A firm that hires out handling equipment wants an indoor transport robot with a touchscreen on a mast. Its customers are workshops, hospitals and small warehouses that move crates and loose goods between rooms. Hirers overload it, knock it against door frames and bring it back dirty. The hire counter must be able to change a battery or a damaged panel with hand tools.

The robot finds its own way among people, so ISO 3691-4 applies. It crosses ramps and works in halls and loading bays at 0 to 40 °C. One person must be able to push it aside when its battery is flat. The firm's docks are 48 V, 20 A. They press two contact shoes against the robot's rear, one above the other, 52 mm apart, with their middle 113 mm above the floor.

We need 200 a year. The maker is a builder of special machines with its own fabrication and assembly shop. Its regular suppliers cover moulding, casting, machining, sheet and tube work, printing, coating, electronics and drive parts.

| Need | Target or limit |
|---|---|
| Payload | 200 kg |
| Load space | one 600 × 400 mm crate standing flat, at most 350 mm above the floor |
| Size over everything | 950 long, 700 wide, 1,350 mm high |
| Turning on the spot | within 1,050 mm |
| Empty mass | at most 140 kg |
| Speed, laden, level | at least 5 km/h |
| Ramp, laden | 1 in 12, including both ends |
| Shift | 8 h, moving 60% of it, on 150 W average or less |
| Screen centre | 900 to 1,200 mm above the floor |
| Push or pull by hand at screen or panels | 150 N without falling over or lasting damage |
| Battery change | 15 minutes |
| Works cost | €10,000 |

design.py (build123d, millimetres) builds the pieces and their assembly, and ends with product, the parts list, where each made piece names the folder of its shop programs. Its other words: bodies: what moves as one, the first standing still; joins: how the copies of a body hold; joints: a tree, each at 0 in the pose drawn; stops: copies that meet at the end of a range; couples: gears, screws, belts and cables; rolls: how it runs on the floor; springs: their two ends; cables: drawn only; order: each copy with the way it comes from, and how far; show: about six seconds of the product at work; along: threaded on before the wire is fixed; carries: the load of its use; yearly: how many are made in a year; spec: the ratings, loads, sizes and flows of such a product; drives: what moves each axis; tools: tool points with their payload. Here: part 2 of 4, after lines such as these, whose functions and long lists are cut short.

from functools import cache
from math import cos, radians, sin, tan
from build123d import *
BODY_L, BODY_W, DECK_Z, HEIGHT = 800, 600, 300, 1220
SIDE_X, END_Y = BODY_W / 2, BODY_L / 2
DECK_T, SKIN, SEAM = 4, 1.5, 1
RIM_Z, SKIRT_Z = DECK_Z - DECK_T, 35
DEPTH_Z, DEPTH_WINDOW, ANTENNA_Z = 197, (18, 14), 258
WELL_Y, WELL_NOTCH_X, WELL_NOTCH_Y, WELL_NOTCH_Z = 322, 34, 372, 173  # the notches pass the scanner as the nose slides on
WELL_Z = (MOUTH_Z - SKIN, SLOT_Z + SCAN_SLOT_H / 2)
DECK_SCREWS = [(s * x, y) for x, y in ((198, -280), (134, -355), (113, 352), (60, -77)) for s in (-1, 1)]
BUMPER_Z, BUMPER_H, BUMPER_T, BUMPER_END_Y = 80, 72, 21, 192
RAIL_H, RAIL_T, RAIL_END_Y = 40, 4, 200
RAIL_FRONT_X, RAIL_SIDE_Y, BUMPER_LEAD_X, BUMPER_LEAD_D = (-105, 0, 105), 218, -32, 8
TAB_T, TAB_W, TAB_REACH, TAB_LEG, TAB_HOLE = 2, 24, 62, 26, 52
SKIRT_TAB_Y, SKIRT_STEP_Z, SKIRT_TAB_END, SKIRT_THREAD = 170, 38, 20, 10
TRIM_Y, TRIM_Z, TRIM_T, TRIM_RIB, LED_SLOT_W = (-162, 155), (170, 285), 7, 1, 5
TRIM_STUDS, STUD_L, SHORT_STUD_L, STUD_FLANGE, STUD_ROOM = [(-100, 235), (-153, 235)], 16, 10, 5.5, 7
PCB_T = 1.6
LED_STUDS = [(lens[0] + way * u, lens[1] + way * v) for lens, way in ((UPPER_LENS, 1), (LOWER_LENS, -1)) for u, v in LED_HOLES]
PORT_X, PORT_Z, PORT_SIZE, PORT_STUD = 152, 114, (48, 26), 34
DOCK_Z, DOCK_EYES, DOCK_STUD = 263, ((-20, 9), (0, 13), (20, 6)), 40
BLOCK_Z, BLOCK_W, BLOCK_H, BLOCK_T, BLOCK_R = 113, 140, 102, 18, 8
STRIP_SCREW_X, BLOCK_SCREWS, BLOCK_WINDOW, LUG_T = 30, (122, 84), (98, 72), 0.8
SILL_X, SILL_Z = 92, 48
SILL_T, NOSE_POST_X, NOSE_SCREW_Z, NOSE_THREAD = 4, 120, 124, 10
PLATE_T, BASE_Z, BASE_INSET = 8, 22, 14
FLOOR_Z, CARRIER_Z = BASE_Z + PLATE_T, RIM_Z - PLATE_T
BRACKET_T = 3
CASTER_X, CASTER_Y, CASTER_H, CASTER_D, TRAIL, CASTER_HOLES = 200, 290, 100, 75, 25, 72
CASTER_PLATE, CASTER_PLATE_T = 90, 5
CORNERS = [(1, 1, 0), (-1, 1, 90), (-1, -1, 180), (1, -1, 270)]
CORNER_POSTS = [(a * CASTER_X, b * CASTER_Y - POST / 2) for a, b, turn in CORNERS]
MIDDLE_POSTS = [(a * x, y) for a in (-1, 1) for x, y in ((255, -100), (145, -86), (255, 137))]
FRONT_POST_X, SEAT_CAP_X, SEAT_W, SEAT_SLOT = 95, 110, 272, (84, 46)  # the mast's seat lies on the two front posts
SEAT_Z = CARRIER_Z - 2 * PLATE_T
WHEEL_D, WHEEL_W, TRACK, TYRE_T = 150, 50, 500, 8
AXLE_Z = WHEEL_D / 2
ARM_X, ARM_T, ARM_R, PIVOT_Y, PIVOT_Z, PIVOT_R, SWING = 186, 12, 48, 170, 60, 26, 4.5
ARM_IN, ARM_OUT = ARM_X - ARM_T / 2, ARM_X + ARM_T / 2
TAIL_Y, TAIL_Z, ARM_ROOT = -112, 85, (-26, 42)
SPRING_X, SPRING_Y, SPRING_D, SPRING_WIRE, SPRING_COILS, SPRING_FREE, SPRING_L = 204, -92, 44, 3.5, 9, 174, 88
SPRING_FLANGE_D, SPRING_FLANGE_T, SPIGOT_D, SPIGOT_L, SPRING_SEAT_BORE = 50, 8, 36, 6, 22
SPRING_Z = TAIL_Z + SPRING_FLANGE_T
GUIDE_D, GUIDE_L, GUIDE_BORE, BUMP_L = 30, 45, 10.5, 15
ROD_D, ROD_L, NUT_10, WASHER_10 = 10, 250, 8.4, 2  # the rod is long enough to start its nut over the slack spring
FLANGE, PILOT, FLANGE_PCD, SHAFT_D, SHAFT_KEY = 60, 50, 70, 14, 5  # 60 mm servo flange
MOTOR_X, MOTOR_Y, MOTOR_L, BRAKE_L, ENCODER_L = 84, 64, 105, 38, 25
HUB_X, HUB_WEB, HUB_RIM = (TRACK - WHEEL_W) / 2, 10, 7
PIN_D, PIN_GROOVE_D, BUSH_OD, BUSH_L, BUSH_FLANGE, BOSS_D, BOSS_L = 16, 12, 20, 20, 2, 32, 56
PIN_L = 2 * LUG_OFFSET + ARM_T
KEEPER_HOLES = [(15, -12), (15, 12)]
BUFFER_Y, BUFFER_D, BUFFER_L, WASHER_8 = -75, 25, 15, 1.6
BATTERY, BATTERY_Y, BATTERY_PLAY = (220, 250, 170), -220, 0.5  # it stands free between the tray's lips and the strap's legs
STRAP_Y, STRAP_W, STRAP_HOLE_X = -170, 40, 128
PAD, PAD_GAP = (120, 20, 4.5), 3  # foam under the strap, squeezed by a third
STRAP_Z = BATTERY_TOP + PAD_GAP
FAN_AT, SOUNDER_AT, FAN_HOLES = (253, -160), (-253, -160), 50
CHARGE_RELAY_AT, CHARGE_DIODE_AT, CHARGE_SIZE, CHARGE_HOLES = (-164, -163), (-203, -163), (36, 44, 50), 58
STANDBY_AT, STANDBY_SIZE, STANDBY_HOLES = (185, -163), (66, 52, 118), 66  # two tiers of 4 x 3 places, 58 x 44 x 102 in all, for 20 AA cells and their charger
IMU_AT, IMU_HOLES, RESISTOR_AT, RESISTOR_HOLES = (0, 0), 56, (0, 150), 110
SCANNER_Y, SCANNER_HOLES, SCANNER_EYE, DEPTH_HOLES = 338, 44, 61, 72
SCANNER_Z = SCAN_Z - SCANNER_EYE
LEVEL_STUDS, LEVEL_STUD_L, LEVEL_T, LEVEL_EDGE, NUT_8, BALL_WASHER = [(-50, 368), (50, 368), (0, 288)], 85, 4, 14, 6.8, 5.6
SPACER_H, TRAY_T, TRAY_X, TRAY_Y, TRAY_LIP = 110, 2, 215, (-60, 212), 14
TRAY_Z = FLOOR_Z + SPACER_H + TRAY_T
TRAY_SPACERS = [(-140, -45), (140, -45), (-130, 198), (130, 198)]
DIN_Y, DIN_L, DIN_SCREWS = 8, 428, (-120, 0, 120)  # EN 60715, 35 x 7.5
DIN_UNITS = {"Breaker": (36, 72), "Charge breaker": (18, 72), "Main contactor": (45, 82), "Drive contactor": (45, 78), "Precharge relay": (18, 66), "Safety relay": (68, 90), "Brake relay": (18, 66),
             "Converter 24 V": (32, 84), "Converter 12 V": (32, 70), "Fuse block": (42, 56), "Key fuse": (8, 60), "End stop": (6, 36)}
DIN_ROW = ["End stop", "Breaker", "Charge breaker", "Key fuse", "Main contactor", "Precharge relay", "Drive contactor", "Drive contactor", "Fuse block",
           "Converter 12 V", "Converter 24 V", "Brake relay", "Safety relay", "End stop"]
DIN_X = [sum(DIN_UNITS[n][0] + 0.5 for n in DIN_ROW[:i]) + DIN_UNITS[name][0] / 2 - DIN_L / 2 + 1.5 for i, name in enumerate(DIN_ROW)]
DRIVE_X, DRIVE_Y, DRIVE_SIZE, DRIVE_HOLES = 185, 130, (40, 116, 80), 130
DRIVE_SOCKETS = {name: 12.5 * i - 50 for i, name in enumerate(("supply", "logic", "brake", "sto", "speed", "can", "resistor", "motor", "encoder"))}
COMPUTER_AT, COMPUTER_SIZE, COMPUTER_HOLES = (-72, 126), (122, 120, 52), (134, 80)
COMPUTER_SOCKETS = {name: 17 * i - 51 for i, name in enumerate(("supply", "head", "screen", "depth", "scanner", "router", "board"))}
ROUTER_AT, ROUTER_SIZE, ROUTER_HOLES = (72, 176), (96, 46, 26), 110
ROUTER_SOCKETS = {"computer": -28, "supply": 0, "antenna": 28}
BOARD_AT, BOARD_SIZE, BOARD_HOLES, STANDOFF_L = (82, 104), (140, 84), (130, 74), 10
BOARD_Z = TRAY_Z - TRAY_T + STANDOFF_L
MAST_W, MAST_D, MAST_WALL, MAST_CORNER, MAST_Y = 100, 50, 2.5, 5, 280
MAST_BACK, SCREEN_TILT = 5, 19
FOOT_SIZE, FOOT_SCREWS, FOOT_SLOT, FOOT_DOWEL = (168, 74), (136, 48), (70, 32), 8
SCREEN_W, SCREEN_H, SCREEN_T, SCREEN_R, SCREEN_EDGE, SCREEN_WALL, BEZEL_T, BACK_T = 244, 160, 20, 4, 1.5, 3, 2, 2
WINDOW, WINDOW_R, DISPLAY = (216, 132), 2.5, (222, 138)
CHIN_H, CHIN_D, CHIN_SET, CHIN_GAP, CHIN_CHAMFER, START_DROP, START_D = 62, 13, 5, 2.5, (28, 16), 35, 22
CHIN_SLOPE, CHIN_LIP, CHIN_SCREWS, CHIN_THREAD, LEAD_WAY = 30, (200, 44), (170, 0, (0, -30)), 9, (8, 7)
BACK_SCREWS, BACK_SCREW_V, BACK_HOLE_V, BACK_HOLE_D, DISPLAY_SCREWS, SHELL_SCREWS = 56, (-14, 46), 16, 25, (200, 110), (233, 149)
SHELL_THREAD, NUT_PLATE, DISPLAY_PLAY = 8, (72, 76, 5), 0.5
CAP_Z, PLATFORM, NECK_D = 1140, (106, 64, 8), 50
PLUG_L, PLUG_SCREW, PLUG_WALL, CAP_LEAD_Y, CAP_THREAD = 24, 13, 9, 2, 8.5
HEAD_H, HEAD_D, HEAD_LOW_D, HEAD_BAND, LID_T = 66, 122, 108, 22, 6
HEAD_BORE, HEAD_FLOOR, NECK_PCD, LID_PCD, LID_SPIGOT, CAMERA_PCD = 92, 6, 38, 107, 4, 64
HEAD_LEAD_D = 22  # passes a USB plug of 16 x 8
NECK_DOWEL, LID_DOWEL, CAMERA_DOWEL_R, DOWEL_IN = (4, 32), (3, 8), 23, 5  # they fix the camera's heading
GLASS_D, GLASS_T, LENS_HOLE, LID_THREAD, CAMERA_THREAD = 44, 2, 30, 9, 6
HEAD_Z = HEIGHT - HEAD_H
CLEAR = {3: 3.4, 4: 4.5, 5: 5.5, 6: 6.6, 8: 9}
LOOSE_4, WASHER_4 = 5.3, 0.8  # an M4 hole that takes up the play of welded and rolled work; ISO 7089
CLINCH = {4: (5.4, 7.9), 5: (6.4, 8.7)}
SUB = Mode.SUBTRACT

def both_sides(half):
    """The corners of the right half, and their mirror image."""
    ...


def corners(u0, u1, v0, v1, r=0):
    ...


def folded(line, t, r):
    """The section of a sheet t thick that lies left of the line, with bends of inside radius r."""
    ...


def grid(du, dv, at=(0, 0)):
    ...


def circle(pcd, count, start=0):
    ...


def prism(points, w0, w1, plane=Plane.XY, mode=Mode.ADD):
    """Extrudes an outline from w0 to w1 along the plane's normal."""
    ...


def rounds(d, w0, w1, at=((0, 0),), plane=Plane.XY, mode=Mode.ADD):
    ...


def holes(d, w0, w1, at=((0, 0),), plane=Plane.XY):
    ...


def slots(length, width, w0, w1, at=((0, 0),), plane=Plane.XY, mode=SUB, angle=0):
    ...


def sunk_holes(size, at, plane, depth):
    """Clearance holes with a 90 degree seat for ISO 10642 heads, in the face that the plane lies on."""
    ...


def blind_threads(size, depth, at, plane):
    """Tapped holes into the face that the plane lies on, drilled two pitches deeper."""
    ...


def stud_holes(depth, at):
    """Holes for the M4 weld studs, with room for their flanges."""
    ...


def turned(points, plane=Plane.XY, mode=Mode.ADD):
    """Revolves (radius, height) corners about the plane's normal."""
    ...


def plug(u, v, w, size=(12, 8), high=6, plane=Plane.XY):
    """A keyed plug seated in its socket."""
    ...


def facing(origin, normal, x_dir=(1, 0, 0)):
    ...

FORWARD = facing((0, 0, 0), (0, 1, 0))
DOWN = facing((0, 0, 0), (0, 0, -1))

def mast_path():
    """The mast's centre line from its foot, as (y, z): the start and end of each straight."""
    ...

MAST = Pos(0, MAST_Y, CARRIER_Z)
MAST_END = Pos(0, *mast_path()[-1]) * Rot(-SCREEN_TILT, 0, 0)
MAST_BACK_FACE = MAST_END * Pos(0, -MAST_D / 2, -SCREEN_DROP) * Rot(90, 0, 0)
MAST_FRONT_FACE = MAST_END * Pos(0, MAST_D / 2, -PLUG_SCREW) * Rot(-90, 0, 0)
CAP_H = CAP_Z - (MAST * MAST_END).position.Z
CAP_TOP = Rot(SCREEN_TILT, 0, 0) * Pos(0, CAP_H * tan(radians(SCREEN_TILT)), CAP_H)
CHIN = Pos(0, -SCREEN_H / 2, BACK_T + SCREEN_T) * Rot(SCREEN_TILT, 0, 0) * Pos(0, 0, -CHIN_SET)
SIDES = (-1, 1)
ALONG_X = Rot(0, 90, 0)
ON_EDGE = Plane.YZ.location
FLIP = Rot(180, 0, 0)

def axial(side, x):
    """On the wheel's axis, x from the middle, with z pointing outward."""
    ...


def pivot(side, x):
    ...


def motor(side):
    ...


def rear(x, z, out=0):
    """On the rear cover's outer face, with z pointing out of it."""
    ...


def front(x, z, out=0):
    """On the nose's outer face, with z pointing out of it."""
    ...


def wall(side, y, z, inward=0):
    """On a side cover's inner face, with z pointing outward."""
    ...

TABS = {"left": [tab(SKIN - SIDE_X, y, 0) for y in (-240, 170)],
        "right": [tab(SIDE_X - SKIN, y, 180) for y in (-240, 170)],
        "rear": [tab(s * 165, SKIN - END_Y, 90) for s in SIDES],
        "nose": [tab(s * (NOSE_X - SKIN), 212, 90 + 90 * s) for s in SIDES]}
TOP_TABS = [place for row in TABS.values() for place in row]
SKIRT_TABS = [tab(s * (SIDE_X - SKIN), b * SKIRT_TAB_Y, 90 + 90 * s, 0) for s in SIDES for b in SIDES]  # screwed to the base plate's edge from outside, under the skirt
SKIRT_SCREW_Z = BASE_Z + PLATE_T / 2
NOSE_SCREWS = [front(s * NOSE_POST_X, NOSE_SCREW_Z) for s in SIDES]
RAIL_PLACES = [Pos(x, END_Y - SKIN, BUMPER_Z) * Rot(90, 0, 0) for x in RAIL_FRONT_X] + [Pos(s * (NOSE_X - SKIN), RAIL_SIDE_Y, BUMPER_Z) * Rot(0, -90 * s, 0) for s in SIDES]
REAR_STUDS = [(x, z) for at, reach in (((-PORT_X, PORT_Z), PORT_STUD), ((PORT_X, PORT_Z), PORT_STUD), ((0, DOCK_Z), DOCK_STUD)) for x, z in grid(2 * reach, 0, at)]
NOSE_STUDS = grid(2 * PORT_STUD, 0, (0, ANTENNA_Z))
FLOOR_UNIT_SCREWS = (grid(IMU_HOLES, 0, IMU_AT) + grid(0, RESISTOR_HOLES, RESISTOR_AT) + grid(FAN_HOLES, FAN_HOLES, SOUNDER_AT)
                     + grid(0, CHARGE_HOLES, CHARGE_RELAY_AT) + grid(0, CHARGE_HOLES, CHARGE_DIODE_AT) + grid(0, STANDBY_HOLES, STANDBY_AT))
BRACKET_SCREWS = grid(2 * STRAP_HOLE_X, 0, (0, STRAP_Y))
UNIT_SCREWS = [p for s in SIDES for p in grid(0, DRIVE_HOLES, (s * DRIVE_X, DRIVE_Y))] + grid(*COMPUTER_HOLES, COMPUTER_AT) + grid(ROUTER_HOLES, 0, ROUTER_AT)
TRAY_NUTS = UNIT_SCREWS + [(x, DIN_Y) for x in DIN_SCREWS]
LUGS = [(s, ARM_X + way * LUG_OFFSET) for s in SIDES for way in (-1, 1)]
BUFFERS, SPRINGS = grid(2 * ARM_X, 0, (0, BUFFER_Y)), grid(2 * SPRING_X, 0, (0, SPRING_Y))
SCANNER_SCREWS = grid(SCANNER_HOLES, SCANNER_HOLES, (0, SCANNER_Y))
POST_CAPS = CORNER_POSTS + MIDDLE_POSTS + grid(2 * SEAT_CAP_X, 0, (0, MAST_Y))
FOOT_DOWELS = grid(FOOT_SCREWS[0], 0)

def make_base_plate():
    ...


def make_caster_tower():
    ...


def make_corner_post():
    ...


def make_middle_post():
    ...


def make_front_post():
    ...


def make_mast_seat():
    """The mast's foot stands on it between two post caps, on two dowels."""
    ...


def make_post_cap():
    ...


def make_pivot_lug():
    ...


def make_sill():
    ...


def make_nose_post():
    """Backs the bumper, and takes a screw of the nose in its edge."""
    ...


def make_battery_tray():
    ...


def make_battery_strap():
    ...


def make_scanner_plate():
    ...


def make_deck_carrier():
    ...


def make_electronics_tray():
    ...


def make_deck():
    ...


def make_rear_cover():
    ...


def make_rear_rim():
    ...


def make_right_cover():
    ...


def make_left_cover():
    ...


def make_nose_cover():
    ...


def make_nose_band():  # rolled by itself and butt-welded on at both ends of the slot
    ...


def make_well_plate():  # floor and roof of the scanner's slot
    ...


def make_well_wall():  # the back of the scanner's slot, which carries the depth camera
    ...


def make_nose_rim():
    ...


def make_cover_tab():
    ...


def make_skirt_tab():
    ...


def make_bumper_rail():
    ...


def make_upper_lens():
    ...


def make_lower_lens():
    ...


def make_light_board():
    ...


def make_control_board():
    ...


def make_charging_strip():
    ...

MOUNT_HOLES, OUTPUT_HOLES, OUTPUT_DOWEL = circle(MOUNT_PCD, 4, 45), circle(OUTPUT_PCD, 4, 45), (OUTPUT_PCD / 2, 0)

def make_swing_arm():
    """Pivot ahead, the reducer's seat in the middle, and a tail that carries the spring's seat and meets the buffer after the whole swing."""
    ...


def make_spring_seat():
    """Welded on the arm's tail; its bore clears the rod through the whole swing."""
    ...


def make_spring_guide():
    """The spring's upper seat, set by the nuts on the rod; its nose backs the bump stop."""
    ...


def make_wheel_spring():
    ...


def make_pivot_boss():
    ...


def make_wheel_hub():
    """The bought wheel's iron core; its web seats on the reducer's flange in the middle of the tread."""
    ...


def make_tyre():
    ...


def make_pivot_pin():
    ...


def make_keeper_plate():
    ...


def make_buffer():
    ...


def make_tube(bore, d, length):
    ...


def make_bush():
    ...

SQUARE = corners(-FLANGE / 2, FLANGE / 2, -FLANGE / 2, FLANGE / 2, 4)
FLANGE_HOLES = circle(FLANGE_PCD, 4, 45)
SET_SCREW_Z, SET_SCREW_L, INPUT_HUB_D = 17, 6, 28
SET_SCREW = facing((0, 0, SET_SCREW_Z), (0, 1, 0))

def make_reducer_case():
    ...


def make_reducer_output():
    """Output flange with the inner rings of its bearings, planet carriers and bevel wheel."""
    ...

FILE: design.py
def make_reducer_input():
    """Bevel pinion and the hub for the motor's keyed shaft."""
    with BuildPart() as part:
        turned([(0, MOTOR_Y - 13), (12.5, MOTOR_Y - 13), (19.5, MOTOR_Y - 20), (8, MOTOR_Y - 20), (8, MOTOR_Y - 30), (INPUT_HUB_D / 2, MOTOR_Y - 30), (INPUT_HUB_D / 2, 4), (SHAFT_D / 2 + 0.5, 4), (SHAFT_D / 2, 4.5), (SHAFT_D / 2, 31), (0, 31)])
        prism(corners(0, SHAFT_D / 2 + 2.3, -SHAFT_KEY / 2, SHAFT_KEY / 2), 4, 29, mode=SUB)
        holes(5, 0, INPUT_HUB_D, plane=SET_SCREW)
    return part.part


BRAKE_Z, ENCODER_Z = -MOTOR_L, -MOTOR_L - BRAKE_L
MOTOR_SECTION = both_sides([(19.5, -FLANGE / 2), (19.5, -19.5, 4), (FLANGE / 2, -19.5), (FLANGE / 2, 19.5), (19.5, 19.5, 4), (19.5, FLANGE / 2)])
MOTOR_PLUG, BRAKE_PLUG, ENCODER_PLUG = (0, FLANGE / 2 + 8, BRAKE_Z + 2), (13, FLANGE / 2 + 6, BRAKE_Z - 20), (0, 14, ENCODER_Z - ENCODER_L - 8)


def make_motor_stator():
    with BuildPart() as part:
        prism(SQUARE, -8, 0)
        prism(MOTOR_SECTION, BRAKE_Z, -8)
        turned([(0, 0), (PILOT / 2, 0), (PILOT / 2, 2.5), (PILOT / 2 - 0.5, 3), (0, 3)])
        prism(corners(-10, 10, FLANGE / 2 - 1, FLANGE / 2 + 15, 2), MOTOR_PLUG[2], MOTOR_PLUG[2] + 28)
        holes(CLEAR[5], -8, 0, FLANGE_HOLES)
        turned([(0, 3), (7.55, 3), (7.55, -17.8), (15.4, -17.8), (15.4, -90.2), (6.05, -90.2), (6.05, BRAKE_Z), (0, BRAKE_Z)], mode=SUB)
    return part.part


def make_motor_rotor():
    """Shaft with its key, magnets, brake disc and code disc."""
    with BuildPart() as part:
        turned([(0, 30), (SHAFT_D / 2 - 0.5, 30), (SHAFT_D / 2, 29.5), (SHAFT_D / 2, 3), (7.5, 3), (7.5, -18), (15, -18), (15, -90), (6, -90), (6, BRAKE_Z - 6), (22, BRAKE_Z - 6), (22, BRAKE_Z - 10), (6, BRAKE_Z - 10),
                (6, ENCODER_Z), (4, ENCODER_Z), (4, ENCODER_Z - 10), (18, ENCODER_Z - 10), (18, ENCODER_Z - 11.5), (0, ENCODER_Z - 11.5)])
        slots(20, SHAFT_KEY, 0, SHAFT_D / 2 + 2, [(0, 17)], Plane.YZ, Mode.ADD, 90)
    return part.part


def make_motor_brake():
    with BuildPart() as part:
        prism(MOTOR_SECTION, ENCODER_Z, BRAKE_Z)
        holes(13, ENCODER_Z, BRAKE_Z)
        holes(46, BRAKE_Z - 10.3, BRAKE_Z - 5.7)
        plug(BRAKE_PLUG[0], -BRAKE_PLUG[2], FLANGE / 2, (8, 10), plane=FORWARD)
    return part.part


def make_motor_encoder():
    end = ENCODER_Z - ENCODER_L
    with BuildPart() as part:
        turned([(21, ENCODER_Z), (27, ENCODER_Z), (27, end, 4), (0, end), (0, end + 8), (21, end + 8)])
        rounds(14, ENCODER_PLUG[2], end, [ENCODER_PLUG[:2]])
    return part.part


def make_caster_plate():
    with BuildPart() as part:
        prism(corners(-CASTER_PLATE / 2, CASTER_PLATE / 2, -CASTER_PLATE / 2, CASTER_PLATE / 2, 8), -CASTER_PLATE_T, 0)
        turned([(0, -CASTER_PLATE_T), (34, -CASTER_PLATE_T), (34, -11), (9, -11), (9, -16), (14, -16), (14, -19), (0, -19)])
        holes(CLEAR[8], -CASTER_PLATE_T, 0, grid(CASTER_HOLES, CASTER_HOLES))
    return part.part


CASTER_AXLE_Z = CASTER_D / 2 - CASTER_H


def make_caster_fork():
    with BuildPart() as part:
        turned([(0, -22), (33, -22, 3), (33, -11.1), (0, -11.1)])
        prism([(26, -21), (-TRAIL - 6, -21), (-TRAIL - 16, CASTER_AXLE_Z - 15, 14), (-TRAIL + 16, CASTER_AXLE_Z - 15, 12)], -7, 7, Plane.YZ)
        turned([(0, -11), (9.05, -11), (9.05, -15.9), (14.2, -15.9), (14.2, -19.2), (0, -19.2)], mode=SUB)
        holes(12.1, -7, 7, [(-TRAIL, CASTER_AXLE_Z)], Plane.YZ)
    return part.part


def make_caster_wheel():
    r = CASTER_D / 2
    half = [(0, 26), (10, 26), (10, 24), (r - 9, 24), (r - 9, 28), (r, 28, 3), (r, 7.3, 3), (6, 7.3)]
    with BuildPart() as part:
        turned(half + [(p[0], -p[1], *p[2:]) for p in reversed(half)])
    return part.part


# ================================================================ mast, screen and head
def make_mast():
    points = [Vector(0, y, z) for y, z in mast_path()]
    with BuildLine() as path:
        for i in range(0, len(points), 2):
            Line(points[i], points[i + 1])
            if i + 2 < len(points):
                TangentArc(points[i + 1], points[i + 2], tangent=points[i + 1] - points[i])
    with BuildPart() as part:
        for inset, mode in ((0, Mode.ADD), (MAST_WALL, SUB)):
            with BuildSketch():
                RectangleRounded(MAST_W - 2 * inset, MAST_D - 2 * inset, MAST_CORNER - inset)
            sweep(path=path.wire(), mode=mode)
        holes(CLEAR[5], -MAST_WALL, 0, MAST_THREADS, Plane(MAST_BACK_FACE))
        holes(BACK_HOLE_D, -MAST_WALL, 0, [(0, BACK_HOLE_V)], Plane(MAST_BACK_FACE))
        holes(CLEAR[4], -MAST_WALL, 0, PLUG_SCREWS, Plane(MAST_FRONT_FACE))
    return part.part


MAST_THREADS = [p for v in BACK_SCREW_V for p in grid(BACK_SCREWS, 0, (0, v))]
PLUG_SCREWS = grid(BACK_SCREWS, 0)


def make_screen_nut_plate():
    with BuildPart() as part:
        with BuildSketch():
            with Locations((0, BACK_HOLE_V)):
                RectangleRounded(*NUT_PLATE[:2], 5)
                Circle(BACK_HOLE_D / 2, mode=SUB)
        extrude(amount=NUT_PLATE[2])
        holes(5, 0, NUT_PLATE[2], MAST_THREADS)
    return part.part


def make_mast_foot():
    with BuildPart() as part:
        with BuildSketch():
            RectangleRounded(*FOOT_SIZE, 8)
            SlotOverall(*FOOT_SLOT, mode=SUB)
            with Locations(*grid(*FOOT_SCREWS)):
                Circle(CLEAR[8] / 2, mode=SUB)
        extrude(amount=PLATE_T)
        holes(FOOT_DOWEL, 0, PLATE_T, FOOT_DOWELS)
    return part.part


CAP_SEAT = Plane(CAP_TOP).offset(-PLATFORM[2])
PLUG_FACE = Plane(MAST_END.inverse() * MAST_FRONT_FACE).offset(-MAST_WALL)
NECK_SCREWS, NECK_DOWELS = circle(NECK_PCD, 4, 45), grid(NECK_PCD, 0)
LID_DOWEL_AT, CAMERA_DOWEL_AT = (0, -LID_PCD / 2), (0, -CAMERA_DOWEL_R)


def make_mast_cap():
    """Its plug lies on the wall that the screws pass, and has room for the tube's tolerance elsewhere."""
    u, v = MAST_W / 2 - MAST_WALL - 0.6, MAST_D / 2 - MAST_WALL
    with BuildPart() as part:
        with BuildSketch():
            RectangleRounded(MAST_W, MAST_D, MAST_CORNER)
        extrude(amount=2 * CAP_H)
        split(bisect_by=CAP_SEAT, keep=Keep.BOTTOM)
        prism(corners(-u, u, 1 - v, v, 3), -PLUG_L, 0)
        chamfer(part.edges().group_by(Axis.Z)[0], 1)
        prism(corners(5 - u, u - 5, 5 - v, v - PLUG_WALL, 7), -PLUG_L, 0, mode=SUB)
        holes(HEAD_LEAD_D, 0, 2 * CAP_H, [(0, CAP_LEAD_Y)])
        blind_threads(4, CAP_THREAD, NECK_SCREWS, CAP_SEAT)
        holes(NECK_DOWEL[0], -DOWEL_IN - 1, 0, NECK_DOWELS, CAP_SEAT)
        holes(4, -PLUG_WALL, 0, PLUG_SCREWS, PLUG_FACE)
    return part.part


def make_head_plate():
    w, length, t = PLATFORM
    with BuildPart() as part:
        prism(corners(-w / 2, w / 2, -length / 2 - 3, length / 2 - 3, 6), -t, 0)
        rounds(NECK_D, 0, HEAD_Z - CAP_Z)
        holes(HEAD_LEAD_D, -t, HEAD_Z - CAP_Z)
        holes(CLEAR[4], -t, HEAD_Z - CAP_Z, NECK_SCREWS)
        holes(NECK_DOWEL[0], -t, HEAD_Z - CAP_Z, NECK_DOWELS)
    return part.part


def make_screen_back():
    a, w, h = radians(SCREEN_TILT), SCREEN_W / 2, SCREEN_H / 2
    knee = -h - (SCREEN_T * cos(a) - CHIN_D - CHIN_SET) / sin(a)
    with BuildPart() as part:
        prism(folded([(h, BACK_T), (knee, BACK_T), (knee - CHIN_LIP[1] * cos(a), BACK_T - CHIN_LIP[1] * sin(a))], BACK_T, BACK_T), -w, w, Plane.YZ)
        prism(both_sides([(CHIN_LIP[0] / 2, -SCREEN_H), (CHIN_LIP[0] / 2, -h), (w, -h, SCREEN_R), (w, h, SCREEN_R)]), -CHIN_H, BACK_T, mode=Mode.INTERSECT)
        holes(CLEAR[5], 0, BACK_T, MAST_THREADS)
        holes(BACK_HOLE_D, 0, BACK_T, [(0, BACK_HOLE_V)])
        holes(CLEAR[3], 0, BACK_T, grid(*DISPLAY_SCREWS) + grid(*SHELL_SCREWS))
        holes(CLEAR[4], -CHIN_D - BACK_T - 1, 1 - CHIN_D, grid(*CHIN_SCREWS), Plane(CHIN))
    return part.part


def make_screen_housing():
    w, h = SCREEN_W / 2 - SCREEN_WALL, SCREEN_H / 2 - SCREEN_WALL
    u, v = SHELL_SCREWS[0] / 2 - 4, SHELL_SCREWS[1] / 2 - 4
    boss = [(w, v, 3.2), (u, v, 3), (u, h, 3.2)]
    with BuildPart() as part:
        with BuildSketch():
            RectangleRounded(SCREEN_W, SCREEN_H, SCREEN_R)
        extrude(amount=SCREEN_T)
        fillet(part.edges().group_by(Axis.Z)[-1], SCREEN_EDGE)
        prism(both_sides([(x, -y, r) for x, y, r in reversed(boss)] + boss), 0, SCREEN_T - BEZEL_T, mode=SUB)
        prism(corners(-WINDOW[0] / 2, WINDOW[0] / 2, -WINDOW[1] / 2, WINDOW[1] / 2, WINDOW_R), 0, SCREEN_T, mode=SUB)
        prism(corners(-LEAD_WAY[0] / 2, LEAD_WAY[0] / 2, -SCREEN_H, 0), 0, LEAD_WAY[1], mode=SUB)
        blind_threads(3, SHELL_THREAD, grid(*SHELL_SCREWS), DOWN)
    return part.part


CHIN_BACK = facing((0, 0, -CHIN_D), (0, 0, -1))
CHIN_THREADS = [(u, -v) for u, v in grid(*CHIN_SCREWS)]


def make_button_panel():
    x = SCREEN_W / 2 - 2
    with BuildPart() as part:
        prism(both_sides([(x - CHIN_CHAMFER[0], -CHIN_H, 6), (x, CHIN_CHAMFER[1] - CHIN_H, 6), (x, -CHIN_GAP)]), -CHIN_D, 0)
        prism([(-CHIN_GAP, -1), (-CHIN_GAP, -CHIN_D), (-CHIN_GAP - (CHIN_D - 1) * tan(radians(CHIN_SLOPE)), -CHIN_D)], -x, x, Plane.YZ, SUB)
        holes(START_D, -CHIN_D, 0, [(0, -START_DROP)])
        prism(corners(-LEAD_WAY[0] / 2, LEAD_WAY[0] / 2, -START_DROP, 0), -CHIN_D, LEAD_WAY[1] - CHIN_D, mode=SUB)
        blind_threads(4, CHIN_THREAD, CHIN_THREADS, CHIN_BACK)
    return part.part


DISPLAY_PLUG = (0, BACK_HOLE_V, BACK_T + 2)


def make_display():
    face, u, v = BACK_T + SCREEN_T, WINDOW[0] / 2 - DISPLAY_PLAY, WINDOW[1] / 2 - DISPLAY_PLAY
    with BuildPart() as part:
        prism(corners(-DISPLAY[0] / 2, DISPLAY[0] / 2, -DISPLAY[1] / 2, DISPLAY[1] / 2), face - 11, face - BEZEL_T - DISPLAY_PLAY)
        prism(corners(-u, u, -v, v, WINDOW_R), face - 3, face - 0.3)
        rounds(9, BACK_T, face - 11, grid(*DISPLAY_SCREWS))
        holes(3, BACK_T, BACK_T + 8, grid(*DISPLAY_SCREWS))
        plug(0, -BACK_HOLE_V, 11 - face, high=face - 11 - DISPLAY_PLUG[2], plane=DOWN)
    return part.part


def make_start_button():
    with BuildPart() as part:
        turned([(0, -8), (START_D / 2 - 0.5, -8), (START_D / 2, -7.5), (START_D / 2, 0), (14, 0), (13, 2), (9.5, 2), (9.5, 1), (9, 1), (8, 2.5), (0, 2.5)])
        plug(0, 0, 8, (8, 8), 4, DOWN)
    return part.part


def make_head():
    top = HEAD_H - LID_T
    with BuildPart() as part:
        turned([(HEAD_LEAD_D / 2, 0), (HEAD_LOW_D / 2 - 2, 0), (HEAD_LOW_D / 2, 2), (HEAD_LOW_D / 2 + 3, HEAD_H - HEAD_BAND - 4), (HEAD_D / 2, HEAD_H - HEAD_BAND), (HEAD_D / 2, top),
                (HEAD_BORE / 2 + 0.5, top), (HEAD_BORE / 2, top - 0.5), (HEAD_BORE / 2, HEAD_FLOOR), (HEAD_LEAD_D / 2, HEAD_FLOOR)])
        holes(CLEAR[4], 0, HEAD_FLOOR, NECK_SCREWS)
        holes(NECK_DOWEL[0], 0, HEAD_FLOOR, NECK_DOWELS)
        holes(LID_DOWEL[0], top - DOWEL_IN - 1, top, [LID_DOWEL_AT])
        blind_threads(4, LID_THREAD, circle(LID_PCD, 3, 90), Plane.XY.offset(top))
    return part.part


def make_head_lid():
    spigot = HEAD_BORE / 2 - 0.05
    with BuildPart() as part:
        turned([(LENS_HOLE / 2, -LID_SPIGOT), (spigot - 0.5, -LID_SPIGOT), (spigot, 0.5 - LID_SPIGOT), (spigot, 0), (HEAD_D / 2, 0), (HEAD_D / 2, LID_T - 2), (HEAD_D / 2 - 2, LID_T),
                (GLASS_D / 2 + 0.1, LID_T), (GLASS_D / 2 + 0.1, LID_T - GLASS_T), (LENS_HOLE / 2, LID_T - GLASS_T)])
        sunk_holes(4, circle(LID_PCD, 3, 90), Plane.XY.offset(LID_T), LID_T)
        blind_threads(3, CAMERA_THREAD, circle(CAMERA_PCD, 4, 45), DOWN.offset(LID_SPIGOT))
        holes(LID_DOWEL[0], 0, LID_DOWEL[1] - DOWEL_IN + 1, [LID_DOWEL_AT])
        holes(LID_DOWEL[0], -LID_SPIGOT, DOWEL_IN + 1 - LID_SPIGOT, [CAMERA_DOWEL_AT])
    return part.part


def make_head_glass():
    with BuildPart() as part:
        Cylinder(GLASS_D / 2, GLASS_T, align=(Align.CENTER, Align.CENTER, Align.MIN))
    return part.part


def make_head_camera():
    pilot = LENS_HOLE / 2 - 0.05
    with BuildPart() as part:
        prism(corners(-27, 27, -27, 27, 4), -3, 0)
        prism(corners(-18, 18, -18, 18, 3), -28, -3)
        turned([(0, 0), (pilot, 0), (pilot, 3.5), (pilot - 0.5, 4), (10, 4), (7, 6), (0, 7)])
        holes(LID_DOWEL[0], -3, 0, [CAMERA_DOWEL_AT])
        holes(CLEAR[3], -3, 0, circle(CAMERA_PCD, 4, 45))
        plug(0, 0, 28, plane=DOWN)
    return part.part


# ================================================================ bought fittings in the rear cover
def switch_body(length):
    turned([(0, 0), (11, 0), (11, -14), (10.4, -14), (10.4, -length), (0, -length)])
    plug(0, 0, length, plane=DOWN)


SWITCH_L, STOP_OUT = 34, 31


def make_stop_switch():
    with BuildPart() as part:
        turned([(0, 0), (15, 0), (15, 10), (13, 12), (0, 12)])
        switch_body(SWITCH_L)
        holes(14.1, -8, 12)
    return part.part


def make_stop_mushroom():
    with BuildPart() as part:
        turned([(0, -3), (7, -3), (7, 17), (12, 17), (19.5, 21), (19.5, 28, 3), (8, STOP_OUT), (0, STOP_OUT)])
    return part.part


def make_key_switch():
    with BuildPart() as part:
        turned([(0, 0), (14.5, 0), (14.5, 4), (12, 6), (0, 6)])
        switch_body(SWITCH_L)
        prism(corners(-1.1, 1.1, -4.1, 4.1), -16, 6, mode=SUB)
    return part.part


def make_key():
    with BuildPart() as part:
        prism(corners(-1, 1, -4, 4), -16, 8)
        prism(corners(-11, 11, 7, 28, 6), -3, 3, Plane.YZ)
        rounds(18, -0.7, 0.7, [(-14, 20)], Plane.YZ)
        holes(15, -0.7, 0.7, [(-14, 20)], Plane.YZ)
        prism(corners(-44, -22, 16, 24, 2), -1, 1, Plane.YZ)
    return part.part


def make_reset_button():
    with BuildPart() as part:
        turned([(0, 0), (13.5, 0), (12.5, 2.5), (9.5, 2.5), (9.5, 1), (8.5, 1), (8.5, 2.5), (0, 2.5)])
        switch_body(SWITCH_L)
    return part.part


FITTING_T, FITTING_L = 3, 22


def make_port():
    with BuildPart() as part:
        slots(PORT_SIZE[0] - 1, PORT_SIZE[1] - 1, -FITTING_L, SKIN + 0.5, mode=Mode.ADD)
        slots(2 * PORT_STUD + 14, PORT_SIZE[1] + 6, -FITTING_T, 0, mode=Mode.ADD)
        stud_holes(FITTING_T, grid(2 * PORT_STUD, 0))
        plug(0, 0, FITTING_L, plane=DOWN)
    return part.part


def make_docking_sensor():
    with BuildPart() as part:
        prism(corners(-DOCK_STUD - 7, DOCK_STUD + 7, -11, 11, 3), -FITTING_T, 0)
        prism(corners(-31, 31, -11, 11, 3), -FITTING_L, 0)
        for x, d in DOCK_EYES:
            rounds(d - 1, 0, SKIN - 0.3, [(x, 0)])
        stud_holes(FITTING_T, grid(2 * DOCK_STUD, 0))
        plug(0, 0, FITTING_L, plane=DOWN)
    return part.part


# ================================================================ bought electrics
BATTERY_PLUGS = {"plus": (-86, 104), "minus": (-68, 104), "can": (70, 104)}
BATTERY_PLUG_H = 20

def make_battery():
    w, length, h = BATTERY
    with BuildPart() as part:
        Box(w, length, h, align=(Align.CENTER, Align.CENTER, Align.MIN))
        fillet(part.edges(), 5)
        prism(folded([(-50, h - 1), (-50, h + 16), (50, h + 16), (50, h - 1)], 5, 6), -10, 10, Plane.XZ)
        (plus, v), (minus, _) = BATTERY_PLUGS["plus"], BATTERY_PLUGS["minus"]
        plug((plus + minus) / 2, v, h, (46, 26), 6)  # socket, and the keyed two-pole plug in it
        plug((plus + minus) / 2, v, h + 6, (40, 20), BATTERY_PLUG_H - 6)
        plug(*BATTERY_PLUGS["can"], h, high=BATTERY_PLUG_H)
    return part.part


def make_battery_pad():
    with BuildPart() as part:
        Box(*PAD, align=(Align.CENTER, Align.CENTER, Align.MAX))
    return part.part


def make_din_rail():
    with BuildPart() as part:
        prism(folded([(-17.5, 6.5), (-13.5, 6.5), (-13.5, 0), (13.5, 0), (13.5, 6.5), (17.5, 6.5)], 1, 0.8), -DIN_L / 2, DIN_L / 2, Plane.YZ)
        holes(CLEAR[4], 0, 1, [(x, 0) for x in DIN_SCREWS])
    return part.part


TERMINAL_Y = 34


def make_din_unit(name):
    width, high = DIN_UNITS[name]
    foot = [(17.6, 7.5), (17.6, 6.4), (16.9, 6.4), (17.6, 4)]
    with BuildPart() as part:
        if name == "End stop":
            prism(both_sides(foot + [(24, 4), (24, high, 3)]), -width / 2, width / 2, Plane.YZ)
        else:
            prism(both_sides(foot + [(45, 4), (45, high - 16, 2), (22.5, high - 16), (22.5, high, 2)]), -width / 2, width / 2, Plane.YZ)
            for s in SIDES:
                plug(0, s * TERMINAL_Y, high - 16, (width - 3, 12))
        if name in ("Breaker", "Charge breaker"):
            prism(corners(-width / 2, width / 2, 2, 9, 1), high, high + 9)
    return part.part


def make_servo_drive():
    w, length, h = DRIVE_SIZE
    with BuildPart() as part:
        prism(corners(-w / 2, w / 2, -DRIVE_HOLES / 2 - 6, DRIVE_HOLES / 2 + 6, 3), 0, FITTING_T)
        prism(corners(-w / 2, w / 2, -length / 2, length / 2), 0, h)
        for z in range(12, h - 8, 9):
            prism(corners(w / 2 - 7, w / 2, -length / 2, length / 2), z, z + 5, mode=SUB)
        holes(CLEAR[4], 0, FITTING_T, grid(0, DRIVE_HOLES))
        for v in DRIVE_SOCKETS.values():
            plug(0, v, h, (18, 10))
    return part.part


def make_computer():
    w, length, h = COMPUTER_SIZE
    with BuildPart() as part:
        prism(corners(-COMPUTER_HOLES[0] / 2 - 5, COMPUTER_HOLES[0] / 2 + 5, -50, 50, 3), 0, FITTING_T)
        prism(corners(-w / 2, w / 2, -length / 2, length / 2), 0, h)
        for x in range(-56, 53, 9):
            prism(corners(x, x + 4, -length / 2, length / 2), h - 10, h, mode=SUB)
        holes(CLEAR[4], 0, FITTING_T, grid(*COMPUTER_HOLES))
        for u in COMPUTER_SOCKETS.values():
            plug(u, -h / 2, length / 2, (13, 10), plane=FORWARD)
    return part.part


def make_router():
    w, length, h = ROUTER_SIZE
    with BuildPart() as part:
        prism(corners(-ROUTER_HOLES / 2 - 6, ROUTER_HOLES / 2 + 6, -12, 12, 3), 0, FITTING_T)
        prism(corners(-w / 2, w / 2, -length / 2, length / 2, 3), 0, h)
        holes(CLEAR[4], 0, FITTING_T, grid(ROUTER_HOLES, 0))
        for u in ROUTER_SOCKETS.values():
            plug(u, 0, h, (14, 11))
    return part.part


def make_scanner():
    with BuildPart() as part:
        prism(corners(-30, 30, -30, 30, 6), 0, SCANNER_EYE - 15)
        turned([(0, SCANNER_EYE - 15), (27, SCANNER_EYE - 15), (24, SCANNER_EYE + 18, 4), (0, SCANNER_EYE + 18)])
        holes(4, 0, 8, grid(SCANNER_HOLES, SCANNER_HOLES))
        rounds(14, 29, 40, grid(28, 0, (0, 26)), Plane.XZ)
    return part.part


def make_depth_camera():
    with BuildPart() as part:
        prism(corners(-45, 45, -13, 13, 6), 0, 24)
        rounds(12, 24, 25.5, [(x, 0) for x in (-28, 0, 28)])
        holes(3, 0, 7, grid(DEPTH_HOLES, 0))
        plug(0, 0, 0, plane=DOWN)
    return part.part


def make_imu():
    with BuildPart() as part:
        prism(corners(-IMU_HOLES / 2 - 6, IMU_HOLES / 2 + 6, -20, 20, 4), 0, FITTING_T)
        prism(corners(-21, 21, -20, 20, 3), 0, 18)
        holes(CLEAR[4], 0, FITTING_T, grid(IMU_HOLES, 0))
        plug(0, -9, 20, plane=FORWARD)
    return part.part


def make_resistor():
    with BuildPart() as part:
        prism(corners(-20, 20, -RESISTOR_HOLES / 2 - 7, RESISTOR_HOLES / 2 + 7, 3), 0, FITTING_T)
        prism(corners(-20, 20, 0, 24), -46, 46, Plane.XZ)
        holes(CLEAR[4], 0, FITTING_T, grid(0, RESISTOR_HOLES))
        plug(0, 30, 24)
    return part.part


def make_charge_unit():
    """The case of the charge relay and of the charge diode, each with two rows of plugs."""
    w, length, h = CHARGE_SIZE
    with BuildPart() as part:
        prism(corners(-12, 12, -CHARGE_HOLES / 2 - 6, CHARGE_HOLES / 2 + 6, 3), 0, FITTING_T)
        prism(corners(-w / 2, w / 2, -length / 2, length / 2, 3), 0, h)
        holes(CLEAR[4], 0, FITTING_T, grid(0, CHARGE_HOLES))
        for s in SIDES:
            plug(0, s * length / 4, h, (w - 6, 12))
    return part.part


def make_standby_battery():
    w, length, h = STANDBY_SIZE
    with BuildPart() as part:
        prism(corners(-12, 12, -STANDBY_HOLES / 2 - 6, STANDBY_HOLES / 2 + 6, 3), 0, FITTING_T)
        prism(corners(-w / 2, w / 2, -length / 2, length / 2, 4), 0, h)
        holes(CLEAR[4], 0, FITTING_T, grid(0, STANDBY_HOLES))
        for s in SIDES:
            plug(0, s * length / 4, h)
    return part.part


FAN_H = 25


def make_fan():
    with BuildPart() as part:
        prism(SQUARE, 0, FAN_H)
        holes(57, 0, FAN_H)
        rounds(26, 2, FAN_H)
        with BuildSketch(Plane.XY.offset(FAN_H - 2)):
            with PolarLocations(20, 8):
                Rectangle(19, 2)
        extrude(amount=2)
        with Locations(Pos(0, 0, 11)):
            with PolarLocations(19, 7):
                Box(16, 17, 1.2, rotation=(40, 0, 0))
        holes(CLEAR[4], 0, FAN_H, grid(FAN_HOLES, FAN_HOLES))
    return part.part


def make_sounder():
    with BuildPart() as part:
        prism(SQUARE, 0, FITTING_T)
        turned([(0, 0), (27, 0), (27, 8), (17, 16), (17, 26), (0, 26)])
        holes(48, 0, 2)
        holes(CLEAR[4], 0, FITTING_T, grid(FAN_HOLES, FAN_HOLES))
        plug(0, 0, 26)
    return part.part


def make_coil(outside, inside, high):
    r = min(high / 3, 19)
    with BuildPart() as part:
        turned([(inside / 2, 0, r), (outside / 2, 0, r), (outside / 2, high, r), (inside / 2, high, r)])
    return part.part


# ================================================================ standard parts
def hexagon(af, w0, w1, mode=Mode.ADD):
    prism(circle(af / cos(radians(30)), 6), w0, w1, mode=mode)


@cache
def make_screw(kind, d, length):
    r, tip = d / 2, min(0.12 * d, 0.6)
    shank = [(0, -length), (r - tip, -length), (r, tip - length)]
    if kind == "ISO4762":
        head = {3: 5.5, 4: 7, 5: 8.5, 6: 10, 8: 13}[d] / 2
        top, shape = d, [(r, 0), (head, 0), (head, 0.9 * d), (head - 0.1 * d, d)]
    elif kind == "ISO7380":
        head = {3: 5.7, 4: 7.6, 5: 9.5, 6: 10.5, 8: 14}[d] / 2
        top, shape = 0.55 * d, [(r, 0), (head, 0), (head, 0.08 * d), (0.8 * head, 0.33 * d), (0.42 * d, 0.55 * d)]
    else:
        top, shape = 0, [(r, -0.62 * d), (1.12 * d, 0)]
    with BuildPart() as part:
        turned(shank + shape + [(0, top)])
        hexagon(0.62 * d, top - 0.4 * d, top, SUB)
    return part.part


@cache
def make_nut(d, af, high):
    with BuildPart() as part:
        hexagon(af, 0, high)
        turned([(d / 2, 0), (af / 2, 0), (0.6 * af, 0.07 * af), (0.6 * af, high - 0.07 * af), (af / 2, high), (d / 2, high)], mode=Mode.INTERSECT)
    return part.part


def make_lock_nut():
    with BuildPart() as part:
        add(make_nut(4, 7, 3.2))
        turned([(2, 3.2), (3.3, 3.2), (3.3, 4.5), (2.8, 5), (2, 5)])
    return part.part


def make_grommet(hole, grip):
    """Its flange lies on z = 0, and its lip springs out under the wall."""
    r = hole / 2
    with BuildPart() as part:
        turned([(r - 1.5, 1), (r + 2, 1), (r + 2, 0), (r, 0), (r, -grip), (r + 0.7, -grip), (r - 0.5, -grip - 2), (r - 1.5, -grip - 2)])
    return part.part


def make_foot_grommet():
    length, width = FOOT_SLOT
    with BuildPart() as part:
        for more, w0, w1 in ((6, 0, 2), (0, -PLATE_T, 0), (1.4, -PLATE_T - 1.5, -PLATE_T)):
            slots(length + more, width + more, w0, w1, mode=Mode.ADD)
        slots(length - 4, width - 4, -PLATE_T - 1.5, 2)
    return part.part


def make_bumper_grommet():
    r, grip = BUMPER_LEAD_D / 2 + 0.15, SKIN + RAIL_T
    with BuildPart() as part:
        turned([(2.1, 1.5), (r + 2, 1.5), (r + 2, 0), (r, 0), (r, 0.6 - grip), (r - 0.6, -grip), (2.1, -grip)])
    return part.part


def make_set_screw():
    with BuildPart() as part:
        turned([(0, -SET_SCREW_L), (1.9, -SET_SCREW_L), (2.5, 0.6 - SET_SCREW_L), (2.5, 0), (0, 0)])
        hexagon(2.5, -2.3, 0, SUB)
    return part.part


def make_weld_stud(length):
    with BuildPart() as part:
        turned([(0, 0), (STUD_FLANGE / 2, 0), (STUD_FLANGE / 2, 0.8), (2, 0.8), (2, length - 0.5), (1.5, length), (0, length)])
    return part.part


def make_clinch_nut(d):
    shank, body = CLINCH[d]
    with BuildPart() as part:
        turned([(d / 2, -0.9), (shank / 2, -0.9), (shank / 2, 0), (body / 2, 0), (body / 2, 2), (d / 2, 2)])
    return part.part


LUG_BARREL = (11, 0, 14)


def make_cable_lug():
    with BuildPart() as part:
        slots(LUG_BARREL[0] + 9, 9, 0, LUG_T, [(LUG_BARREL[0] / 2, 0)], mode=Mode.ADD)
        rounds(7, 0, LUG_BARREL[2], [LUG_BARREL[:2]])
        holes(4.3, 0, LUG_T)
    return part.part


@cache
def make_dowel(d, length):
    r, c = d / 2, d / 10
    with BuildPart() as part:
        turned([(0, 0), (r - c, 0), (r, c), (r, length - c), (r - c, length), (0, length)])
    return part.part


def make_rod(d, length):
    with BuildPart() as part:
        turned([(0, -length), (d / 2 - 0.6, -length), (d / 2, 0.6 - length), (d / 2, 0), (0, 0)])
    return part.part


def make_hex_spacer():
    with BuildPart() as part:
        hexagon(10, 0, SPACER_H)
        rounds(6, -PLATE_T, 0)
        holes(6, SPACER_H - 12, SPACER_H)
    return part.part


if __name__ == "__main__":
    cap_screw, button, sunk = (lambda d, n, kind=kind: make_screw(kind, d, n) for kind in ("ISO4762", "ISO7380", "ISO10642"))
    tower, corner_post, middle_post, post_cap, lug = make_caster_tower(), make_corner_post(), make_middle_post(), make_post_cap(), make_pivot_lug()
    caster_plate, caster_fork, caster_wheel = make_caster_plate(), make_caster_fork(), make_caster_wheel()
    arm, boss, spring_seat, bush, pin, keeper = make_swing_arm(), make_pivot_boss(), make_spring_seat(), make_bush(), make_pivot_pin(), make_keeper_plate()
    hub, tyre, buffer, front_post, skirt_tab, short_stud = make_wheel_hub(), make_tyre(), make_buffer(), make_front_post(), make_skirt_tab(), make_weld_stud(SHORT_STUD_L)
    reducer, output, pinion = make_reducer_case(), make_reducer_output(), make_reducer_input()
    stator, rotor, brake, encoder = make_motor_stator(), make_motor_rotor(), make_motor_brake(), make_motor_encoder()
    cover_tab, tab_nut, tray_nut, stud, cable_lug = make_cover_tab(), make_clinch_nut(5), make_clinch_nut(4), make_weld_stud(STUD_L), make_cable_lug()
    upper_lens, lower_lens, light_board, strip = make_upper_lens(), make_lower_lens(), make_light_board(), make_charging_strip()
    washer_4, washer_8, lock_nut, nose_post = make_tube(4.3, 9, WASHER_4), make_tube(8.4, 16, WASHER_8), make_lock_nut(), make_nose_post()
    spring, guide, bump_stop, spring_rod = make_wheel_spring(), make_spring_guide(), make_tube(ROD_D, GUIDE_D, BUMP_L), make_rod(ROD_D, ROD_L)
    nut_10, washer_10, nut_8, ball_washer = make_nut(ROD_D, 16, NUT_10), make_tube(10.5, 20, WASHER_10), make_nut(8, 13, NUT_8), make_tube(8.4, 17, BALL_WASHER)
    well_plate, level_stud = make_well_plate(), make_rod(8, LEVEL_STUD_L)
    guide_z, plate_z = SPRING_Z + SPRING_L + SPRING_FLANGE_T, SCANNER_Z - LEVEL_T
    depth = front(0, DEPTH_Z, WELL_Y + SKIN - END_Y)
    hex_spacer, standoff, servo_drive = make_hex_spacer(), make_tube(3, 4.2, STANDOFF_L), make_servo_drive()
    din = {name: [Pos(x, DIN_Y, TRAY_Z) * unit for x, n in zip(DIN_X, DIN_ROW) if n == name] for name in DIN_UNITS for unit in [make_din_unit(name)]}
    casters = [Pos(a * CASTER_X, b * CASTER_Y, CASTER_H) for a, b, turn in CORNERS]
    keepers = [Pos(s * (ARM_X + PIN_L / 2 + BRACKET_T / 2), PIVOT_Y, PIVOT_Z) * ON_EDGE for s in SIDES]
    short_studs = [rear(x, z, -SKIN) * FLIP for x, z in REAR_STUDS] + [front(x, z, -SKIN) * FLIP for x, z in NOSE_STUDS]
    stud_seats = [wall(s, y, z, TRIM_T + PCB_T * ((y, z) in LED_STUDS)) * FLIP for s in SIDES for y, z in TRIM_STUDS + LED_STUDS] + [place * Pos(0, 0, FITTING_T) for place in short_studs]
    block = rear(0, BLOCK_Z)
    cap_face = MAST * MAST_FRONT_FACE

    assembly = Compound(children=[
        Pos(0, 0, BASE_Z) * make_base_plate(),  # Base plate-1
        *[place * Rot(0, 0, corner[2]) * tower for place, corner in zip(casters, CORNERS)],  # Caster tower
        *[Pos(x, y, CASTER_H + PLATE_T) * corner_post for x, y in CORNER_POSTS],  # Corner post
        *[Pos(x, y, FLOOR_Z) * middle_post for x, y in MIDDLE_POSTS],  # Middle post
        *[Pos(s * FRONT_POST_X, MAST_Y, FLOOR_Z) * front_post for s in SIDES],  # Front post
        Pos(0, MAST_Y, SEAT_Z) * make_mast_seat(),  # Mast seat-1
        *[Pos(x, y, CARRIER_Z - PLATE_T) * post_cap for x, y in POST_CAPS],  # Post cap
        *[Pos(s * x, PIVOT_Y, PIVOT_Z) * ON_EDGE * lug for s, x in LUGS],  # Pivot lug
        Pos(0, SKIN - END_Y, FLOOR_Z) * make_sill(),  # Sill-1
        *[Pos(s * NOSE_POST_X, END_Y - SKIN, FLOOR_Z) * ON_EDGE * nose_post for s in SIDES],  # Nose post
        Pos(0, BATTERY_Y, FLOOR_Z) * make_battery_tray(),  # Battery tray-1
        Pos(0, 0, CARRIER_Z) * make_deck_carrier(),  # Deck carrier-1
        *[Pos(x, y, RIM_Z) * sunk(8, 16) for x, y in POST_CAPS],  # Carrier screw
        Pos(0, 0, RIM_Z) * make_deck(),  # Deck-1
        *[Pos(x, y, DECK_Z) * sunk(5, 12) for x, y in DECK_SCREWS],  # Deck screw

        *[place * caster_plate for place in casters],  # Caster plate
        *[place * caster_fork for place in casters],  # Caster fork
        *[place * Pos(0, -TRAIL, CASTER_AXLE_Z) * ALONG_X * caster_wheel for place in casters],  # Caster wheel
        *[place * Pos(u, v, -CASTER_PLATE_T) * FLIP * washer_8 for place in casters for u, v in grid(CASTER_HOLES, CASTER_HOLES)],  # Caster washer
        *[place * Pos(u, v, -CASTER_PLATE_T - WASHER_8) * FLIP * cap_screw(8, 16) for place in casters for u, v in grid(CASTER_HOLES, CASTER_HOLES)],  # Caster screw

        *[Pos(s * ARM_X, 0, AXLE_Z) * ON_EDGE * arm for s in SIDES],  # Swing arm
        *[pivot(s, ARM_X - BOSS_L / 2) * boss for s in SIDES],  # Pivot boss
        *[Pos(x, y, TAIL_Z) * spring_seat for x, y in SPRINGS],  # Spring seat
        *[pivot(s, ARM_X) * turn * Pos(0, 0, BOSS_L / 2) * bush for s in SIDES for turn in (Location(), FLIP)],  # Pivot bush
        *[pivot(s, ARM_X - PIN_L / 2) * pin for s in SIDES],  # Pivot pin
        *[place * Pos(0, 0, -BRACKET_T / 2) * keeper for place in keepers],  # Keeper plate
        *[pivot(s, ARM_X + PIN_L / 2 + BRACKET_T) * Pos(v, u, 0) * cap_screw(5, 12) for s in SIDES for u, v in KEEPER_HOLES],  # Keeper screw
        *[axial(s, ARM_IN) * reducer for s in SIDES],  # Reducer case
        *[axial(s, ARM_IN) * output for s in SIDES],  # Reducer output
        *[motor(s) * pinion for s in SIDES],  # Reducer input
        *[axial(s, ARM_OUT) * Pos(u, v, 0) * cap_screw(5, 20) for s in SIDES for u, v in MOUNT_HOLES],  # Reducer screw
        *[motor(s) * stator for s in SIDES],  # Motor stator
        *[motor(s) * rotor for s in SIDES],  # Motor rotor
        *[motor(s) * brake for s in SIDES],  # Motor brake
        *[motor(s) * encoder for s in SIDES],  # Motor encoder
        *[motor(s) * Pos(u, v, -8) * FLIP * cap_screw(5, 16) for s in SIDES for u, v in FLANGE_HOLES],  # Motor screw
        *[motor(s) * SET_SCREW.offset(SHAFT_D / 2 + SET_SCREW_L).location * make_set_screw() for s in SIDES],  # Set screw
        *[axial(s, HUB_X) * hub for s in SIDES],  # Wheel hub
        *[axial(s, HUB_X) * tyre for s in SIDES],  # Tyre
        *[axial(s, TRACK / 2 - 8) * Pos(*OUTPUT_DOWEL) * make_dowel(6, 16) for s in SIDES],  # Wheel dowel
        *[axial(s, TRACK / 2 + HUB_WEB) * Pos(u, v, 0) * cap_screw(6, 20) for s in SIDES for u, v in OUTPUT_HOLES],  # Wheel screw
        *[Pos(x, y, FLOOR_Z) * buffer for x, y in BUFFERS],  # Buffer
        *[Pos(x, y, BASE_Z + ROD_L) * spring_rod for x, y in SPRINGS],  # Spring rod
        *[Pos(x, y, SPRING_Z) * spring for x, y in SPRINGS],  # Wheel spring
        *[Pos(x, y, SPRING_Z + SPRING_L - GUIDE_L - BUMP_L) * bump_stop for x, y in SPRINGS],  # Bump stop
        *[Pos(x, y, guide_z) * FLIP * guide for x, y in SPRINGS],  # Spring guide
        *[Pos(x, y, guide_z) * washer_10 for x, y in SPRINGS],  # Spring washer
        *[Pos(x, y, z) * nut_10 for z in (FLOOR_Z, guide_z + WASHER_10, guide_z + WASHER_10 + NUT_10) for x, y in SPRINGS],  # Spring nut

        Pos(0, BATTERY_Y, FLOOR_Z + BRACKET_T) * make_battery(),  # Battery-1
        Pos(0, STRAP_Y, FLOOR_Z) * make_battery_strap(),  # Battery strap-1
        Pos(0, STRAP_Y, STRAP_Z) * make_battery_pad(),  # Battery pad-1
        *[Pos(x, y, FLOOR_Z + BRACKET_T) * button(6, 10) for x, y in BRACKET_SCREWS],  # Bracket screw
        *[Pos(x, y, BASE_Z + LEVEL_STUD_L) * level_stud for x, y in LEVEL_STUDS],  # Levelling stud
        *[Pos(x, y, z) * nut_8 for z in (FLOOR_Z, plate_z - BALL_WASHER - NUT_8, SCANNER_Z + BALL_WASHER) for x, y in LEVEL_STUDS],  # Levelling nut
        *[Pos(x, y, z) * ball_washer for z in (plate_z - BALL_WASHER, SCANNER_Z) for x, y in LEVEL_STUDS],  # Levelling washer
        Pos(0, 0, plate_z) * make_scanner_plate(),  # Scanner plate-1
        Pos(0, SCANNER_Y, SCANNER_Z) * make_scanner(),  # Scanner-1
        *[Pos(x, y, plate_z) * FLIP * button(4, 10) for x, y in SCANNER_SCREWS],  # Scanner screw
        depth * make_depth_camera(),  # Depth camera-1
        *[depth * Pos(u, v, -SKIN) * FLIP * button(3, 6) for u, v in grid(DEPTH_HOLES, 0)],  # Depth camera screw
        Pos(*IMU_AT, FLOOR_Z) * make_imu(),  # Inertial unit-1
        Pos(*RESISTOR_AT, FLOOR_Z) * make_resistor(),  # Braking resistor-1
        Pos(*SOUNDER_AT, FLOOR_Z) * make_sounder(),  # Sounder-1
        Pos(*CHARGE_RELAY_AT, FLOOR_Z) * make_charge_unit(),  # Charge relay-1
        Pos(*CHARGE_DIODE_AT, FLOOR_Z) * make_charge_unit(),  # Charge diode-1
        Pos(*STANDBY_AT, FLOOR_Z) * make_standby_battery(),  # Standby battery-1
        *[Pos(x, y, FLOOR_Z + FITTING_T) * button(4, 10) for x, y in FLOOR_UNIT_SCREWS],  # Floor screw
        Pos(*FAN_AT, FLOOR_Z) * make_fan(),  # Fan-1
        *[Pos(x, y, FLOOR_Z + FAN_H) * cap_screw(4, 30) for x, y in grid(FAN_HOLES, FAN_HOLES, FAN_AT)],  # Fan screw
        *[Pos(x, y, FLOOR_Z) * hex_spacer for x, y in TRAY_SPACERS],  # Tray spacer
        Pos(0, 0, TRAY_Z - TRAY_T) * make_electronics_tray(),  # Electronics tray-1
        *[Pos(x, y, TRAY_Z) * button(6, 10) for x, y in TRAY_SPACERS],  # Tray screw
        *[Pos(x, y, TRAY_Z - TRAY_T) * FLIP * tray_nut for x, y in TRAY_NUTS],  # Tray nut
        *[Pos(x, y, TRAY_Z - TRAY_T) * standoff for x, y in grid(*BOARD_HOLES, BOARD_AT)],  # Standoff
        Pos(*BOARD_AT, BOARD_Z) * make_control_board(),  # Control board-1
        *[Pos(x, y, BOARD_Z + PCB_T) * button(3, 8) for x, y in grid(*BOARD_HOLES, BOARD_AT)],  # Board screw
        *[Pos(s * DRIVE_X, DRIVE_Y, TRAY_Z) * servo_drive for s in SIDES],  # Servo drive
        Pos(*COMPUTER_AT, TRAY_Z) * make_computer(),  # Computer-1
        Pos(*ROUTER_AT, TRAY_Z) * make_router(),  # Router-1
        *[Pos(x, y, TRAY_Z + FITTING_T) * cap_screw(4, 8) for x, y in UNIT_SCREWS],  # Unit screw
        Pos(0, DIN_Y, TRAY_Z) * make_din_rail(),  # DIN rail-1
        *[Pos(x, DIN_Y, TRAY_Z + 1) * button(4, 6) for x in DIN_SCREWS],  # DIN rail screw
        *din["End stop"],  # End stop
        *din["Breaker"],  # Breaker
        *din["Charge breaker"],  # Charge breaker
        *din["Key fuse"],  # Key fuse
        *din["Main contactor"],  # Main contactor
        *din["Drive contactor"],  # Drive contactor
        *din["Precharge relay"],  # Precharge relay
        *din["Brake relay"],  # Brake relay
        *din["Safety relay"],  # Safety relay
        *din["Converter 24 V"],  # Converter 24 V
        *din["Converter 12 V"],  # Converter 12 V
        *din["Fuse block"],  # Fuse block

        make_left_cover(),  # Left cover-1
        make_right_cover(),  # Right cover-1
        make_rear_cover(),  # Rear cover-1
        Pos(0, 0, RIM_Z - SKIN) * make_rear_rim(),  # Rear rim-1
        make_nose_cover(),  # Nose cover-1
        make_nose_band(),  # Nose band-1
        *[Pos(0, 0, z) * well_plate for z in WELL_Z],  # Well plate
        make_well_wall(),  # Well wall-1
        Pos(0, 0, RIM_Z - SKIN) * make_nose_rim(),  # Nose rim-1
        *[place * cover_tab for place in TOP_TABS[:-2]],  # Cover tab
        *[place * cover_tab for place in TABS["nose"]],  # Nose tab
        *[place * Pos(TAB_HOLE, 0, -TAB_T) * FLIP * tab_nut for place in TOP_TABS],  # Tab nut
        *[place * Pos(TAB_HOLE, 0, PLATE_T) * sunk(5, 14) for place in TOP_TABS],  # Cover screw
        *[place * skirt_tab for place in SKIRT_TABS],  # Skirt tab
        *[wall(s, b * SKIRT_TAB_Y, SKIRT_SCREW_Z, BASE_INSET - 2 * SKIN) * button(4, 10) for s in SIDES for b in SIDES],  # Skirt screw
        *[rear(s * SILL_X, SILL_Z) * button(4, 6) for s in SIDES],  # Sill screw
        *[place * button(4, 10) for place in NOSE_SCREWS],  # Nose screw
        Pos(BUMPER_LEAD_X, END_Y - SKIN, BUMPER_Z) * Rot(90, 0, 0) * make_bumper_grommet(),  # Bumper grommet-1
        Pos(0, 0, BUMPER_Z) * make_bumper_rail(),  # Bumper rail-1
        *[place * button(4, 6) for place in RAIL_PLACES],  # Bumper screw
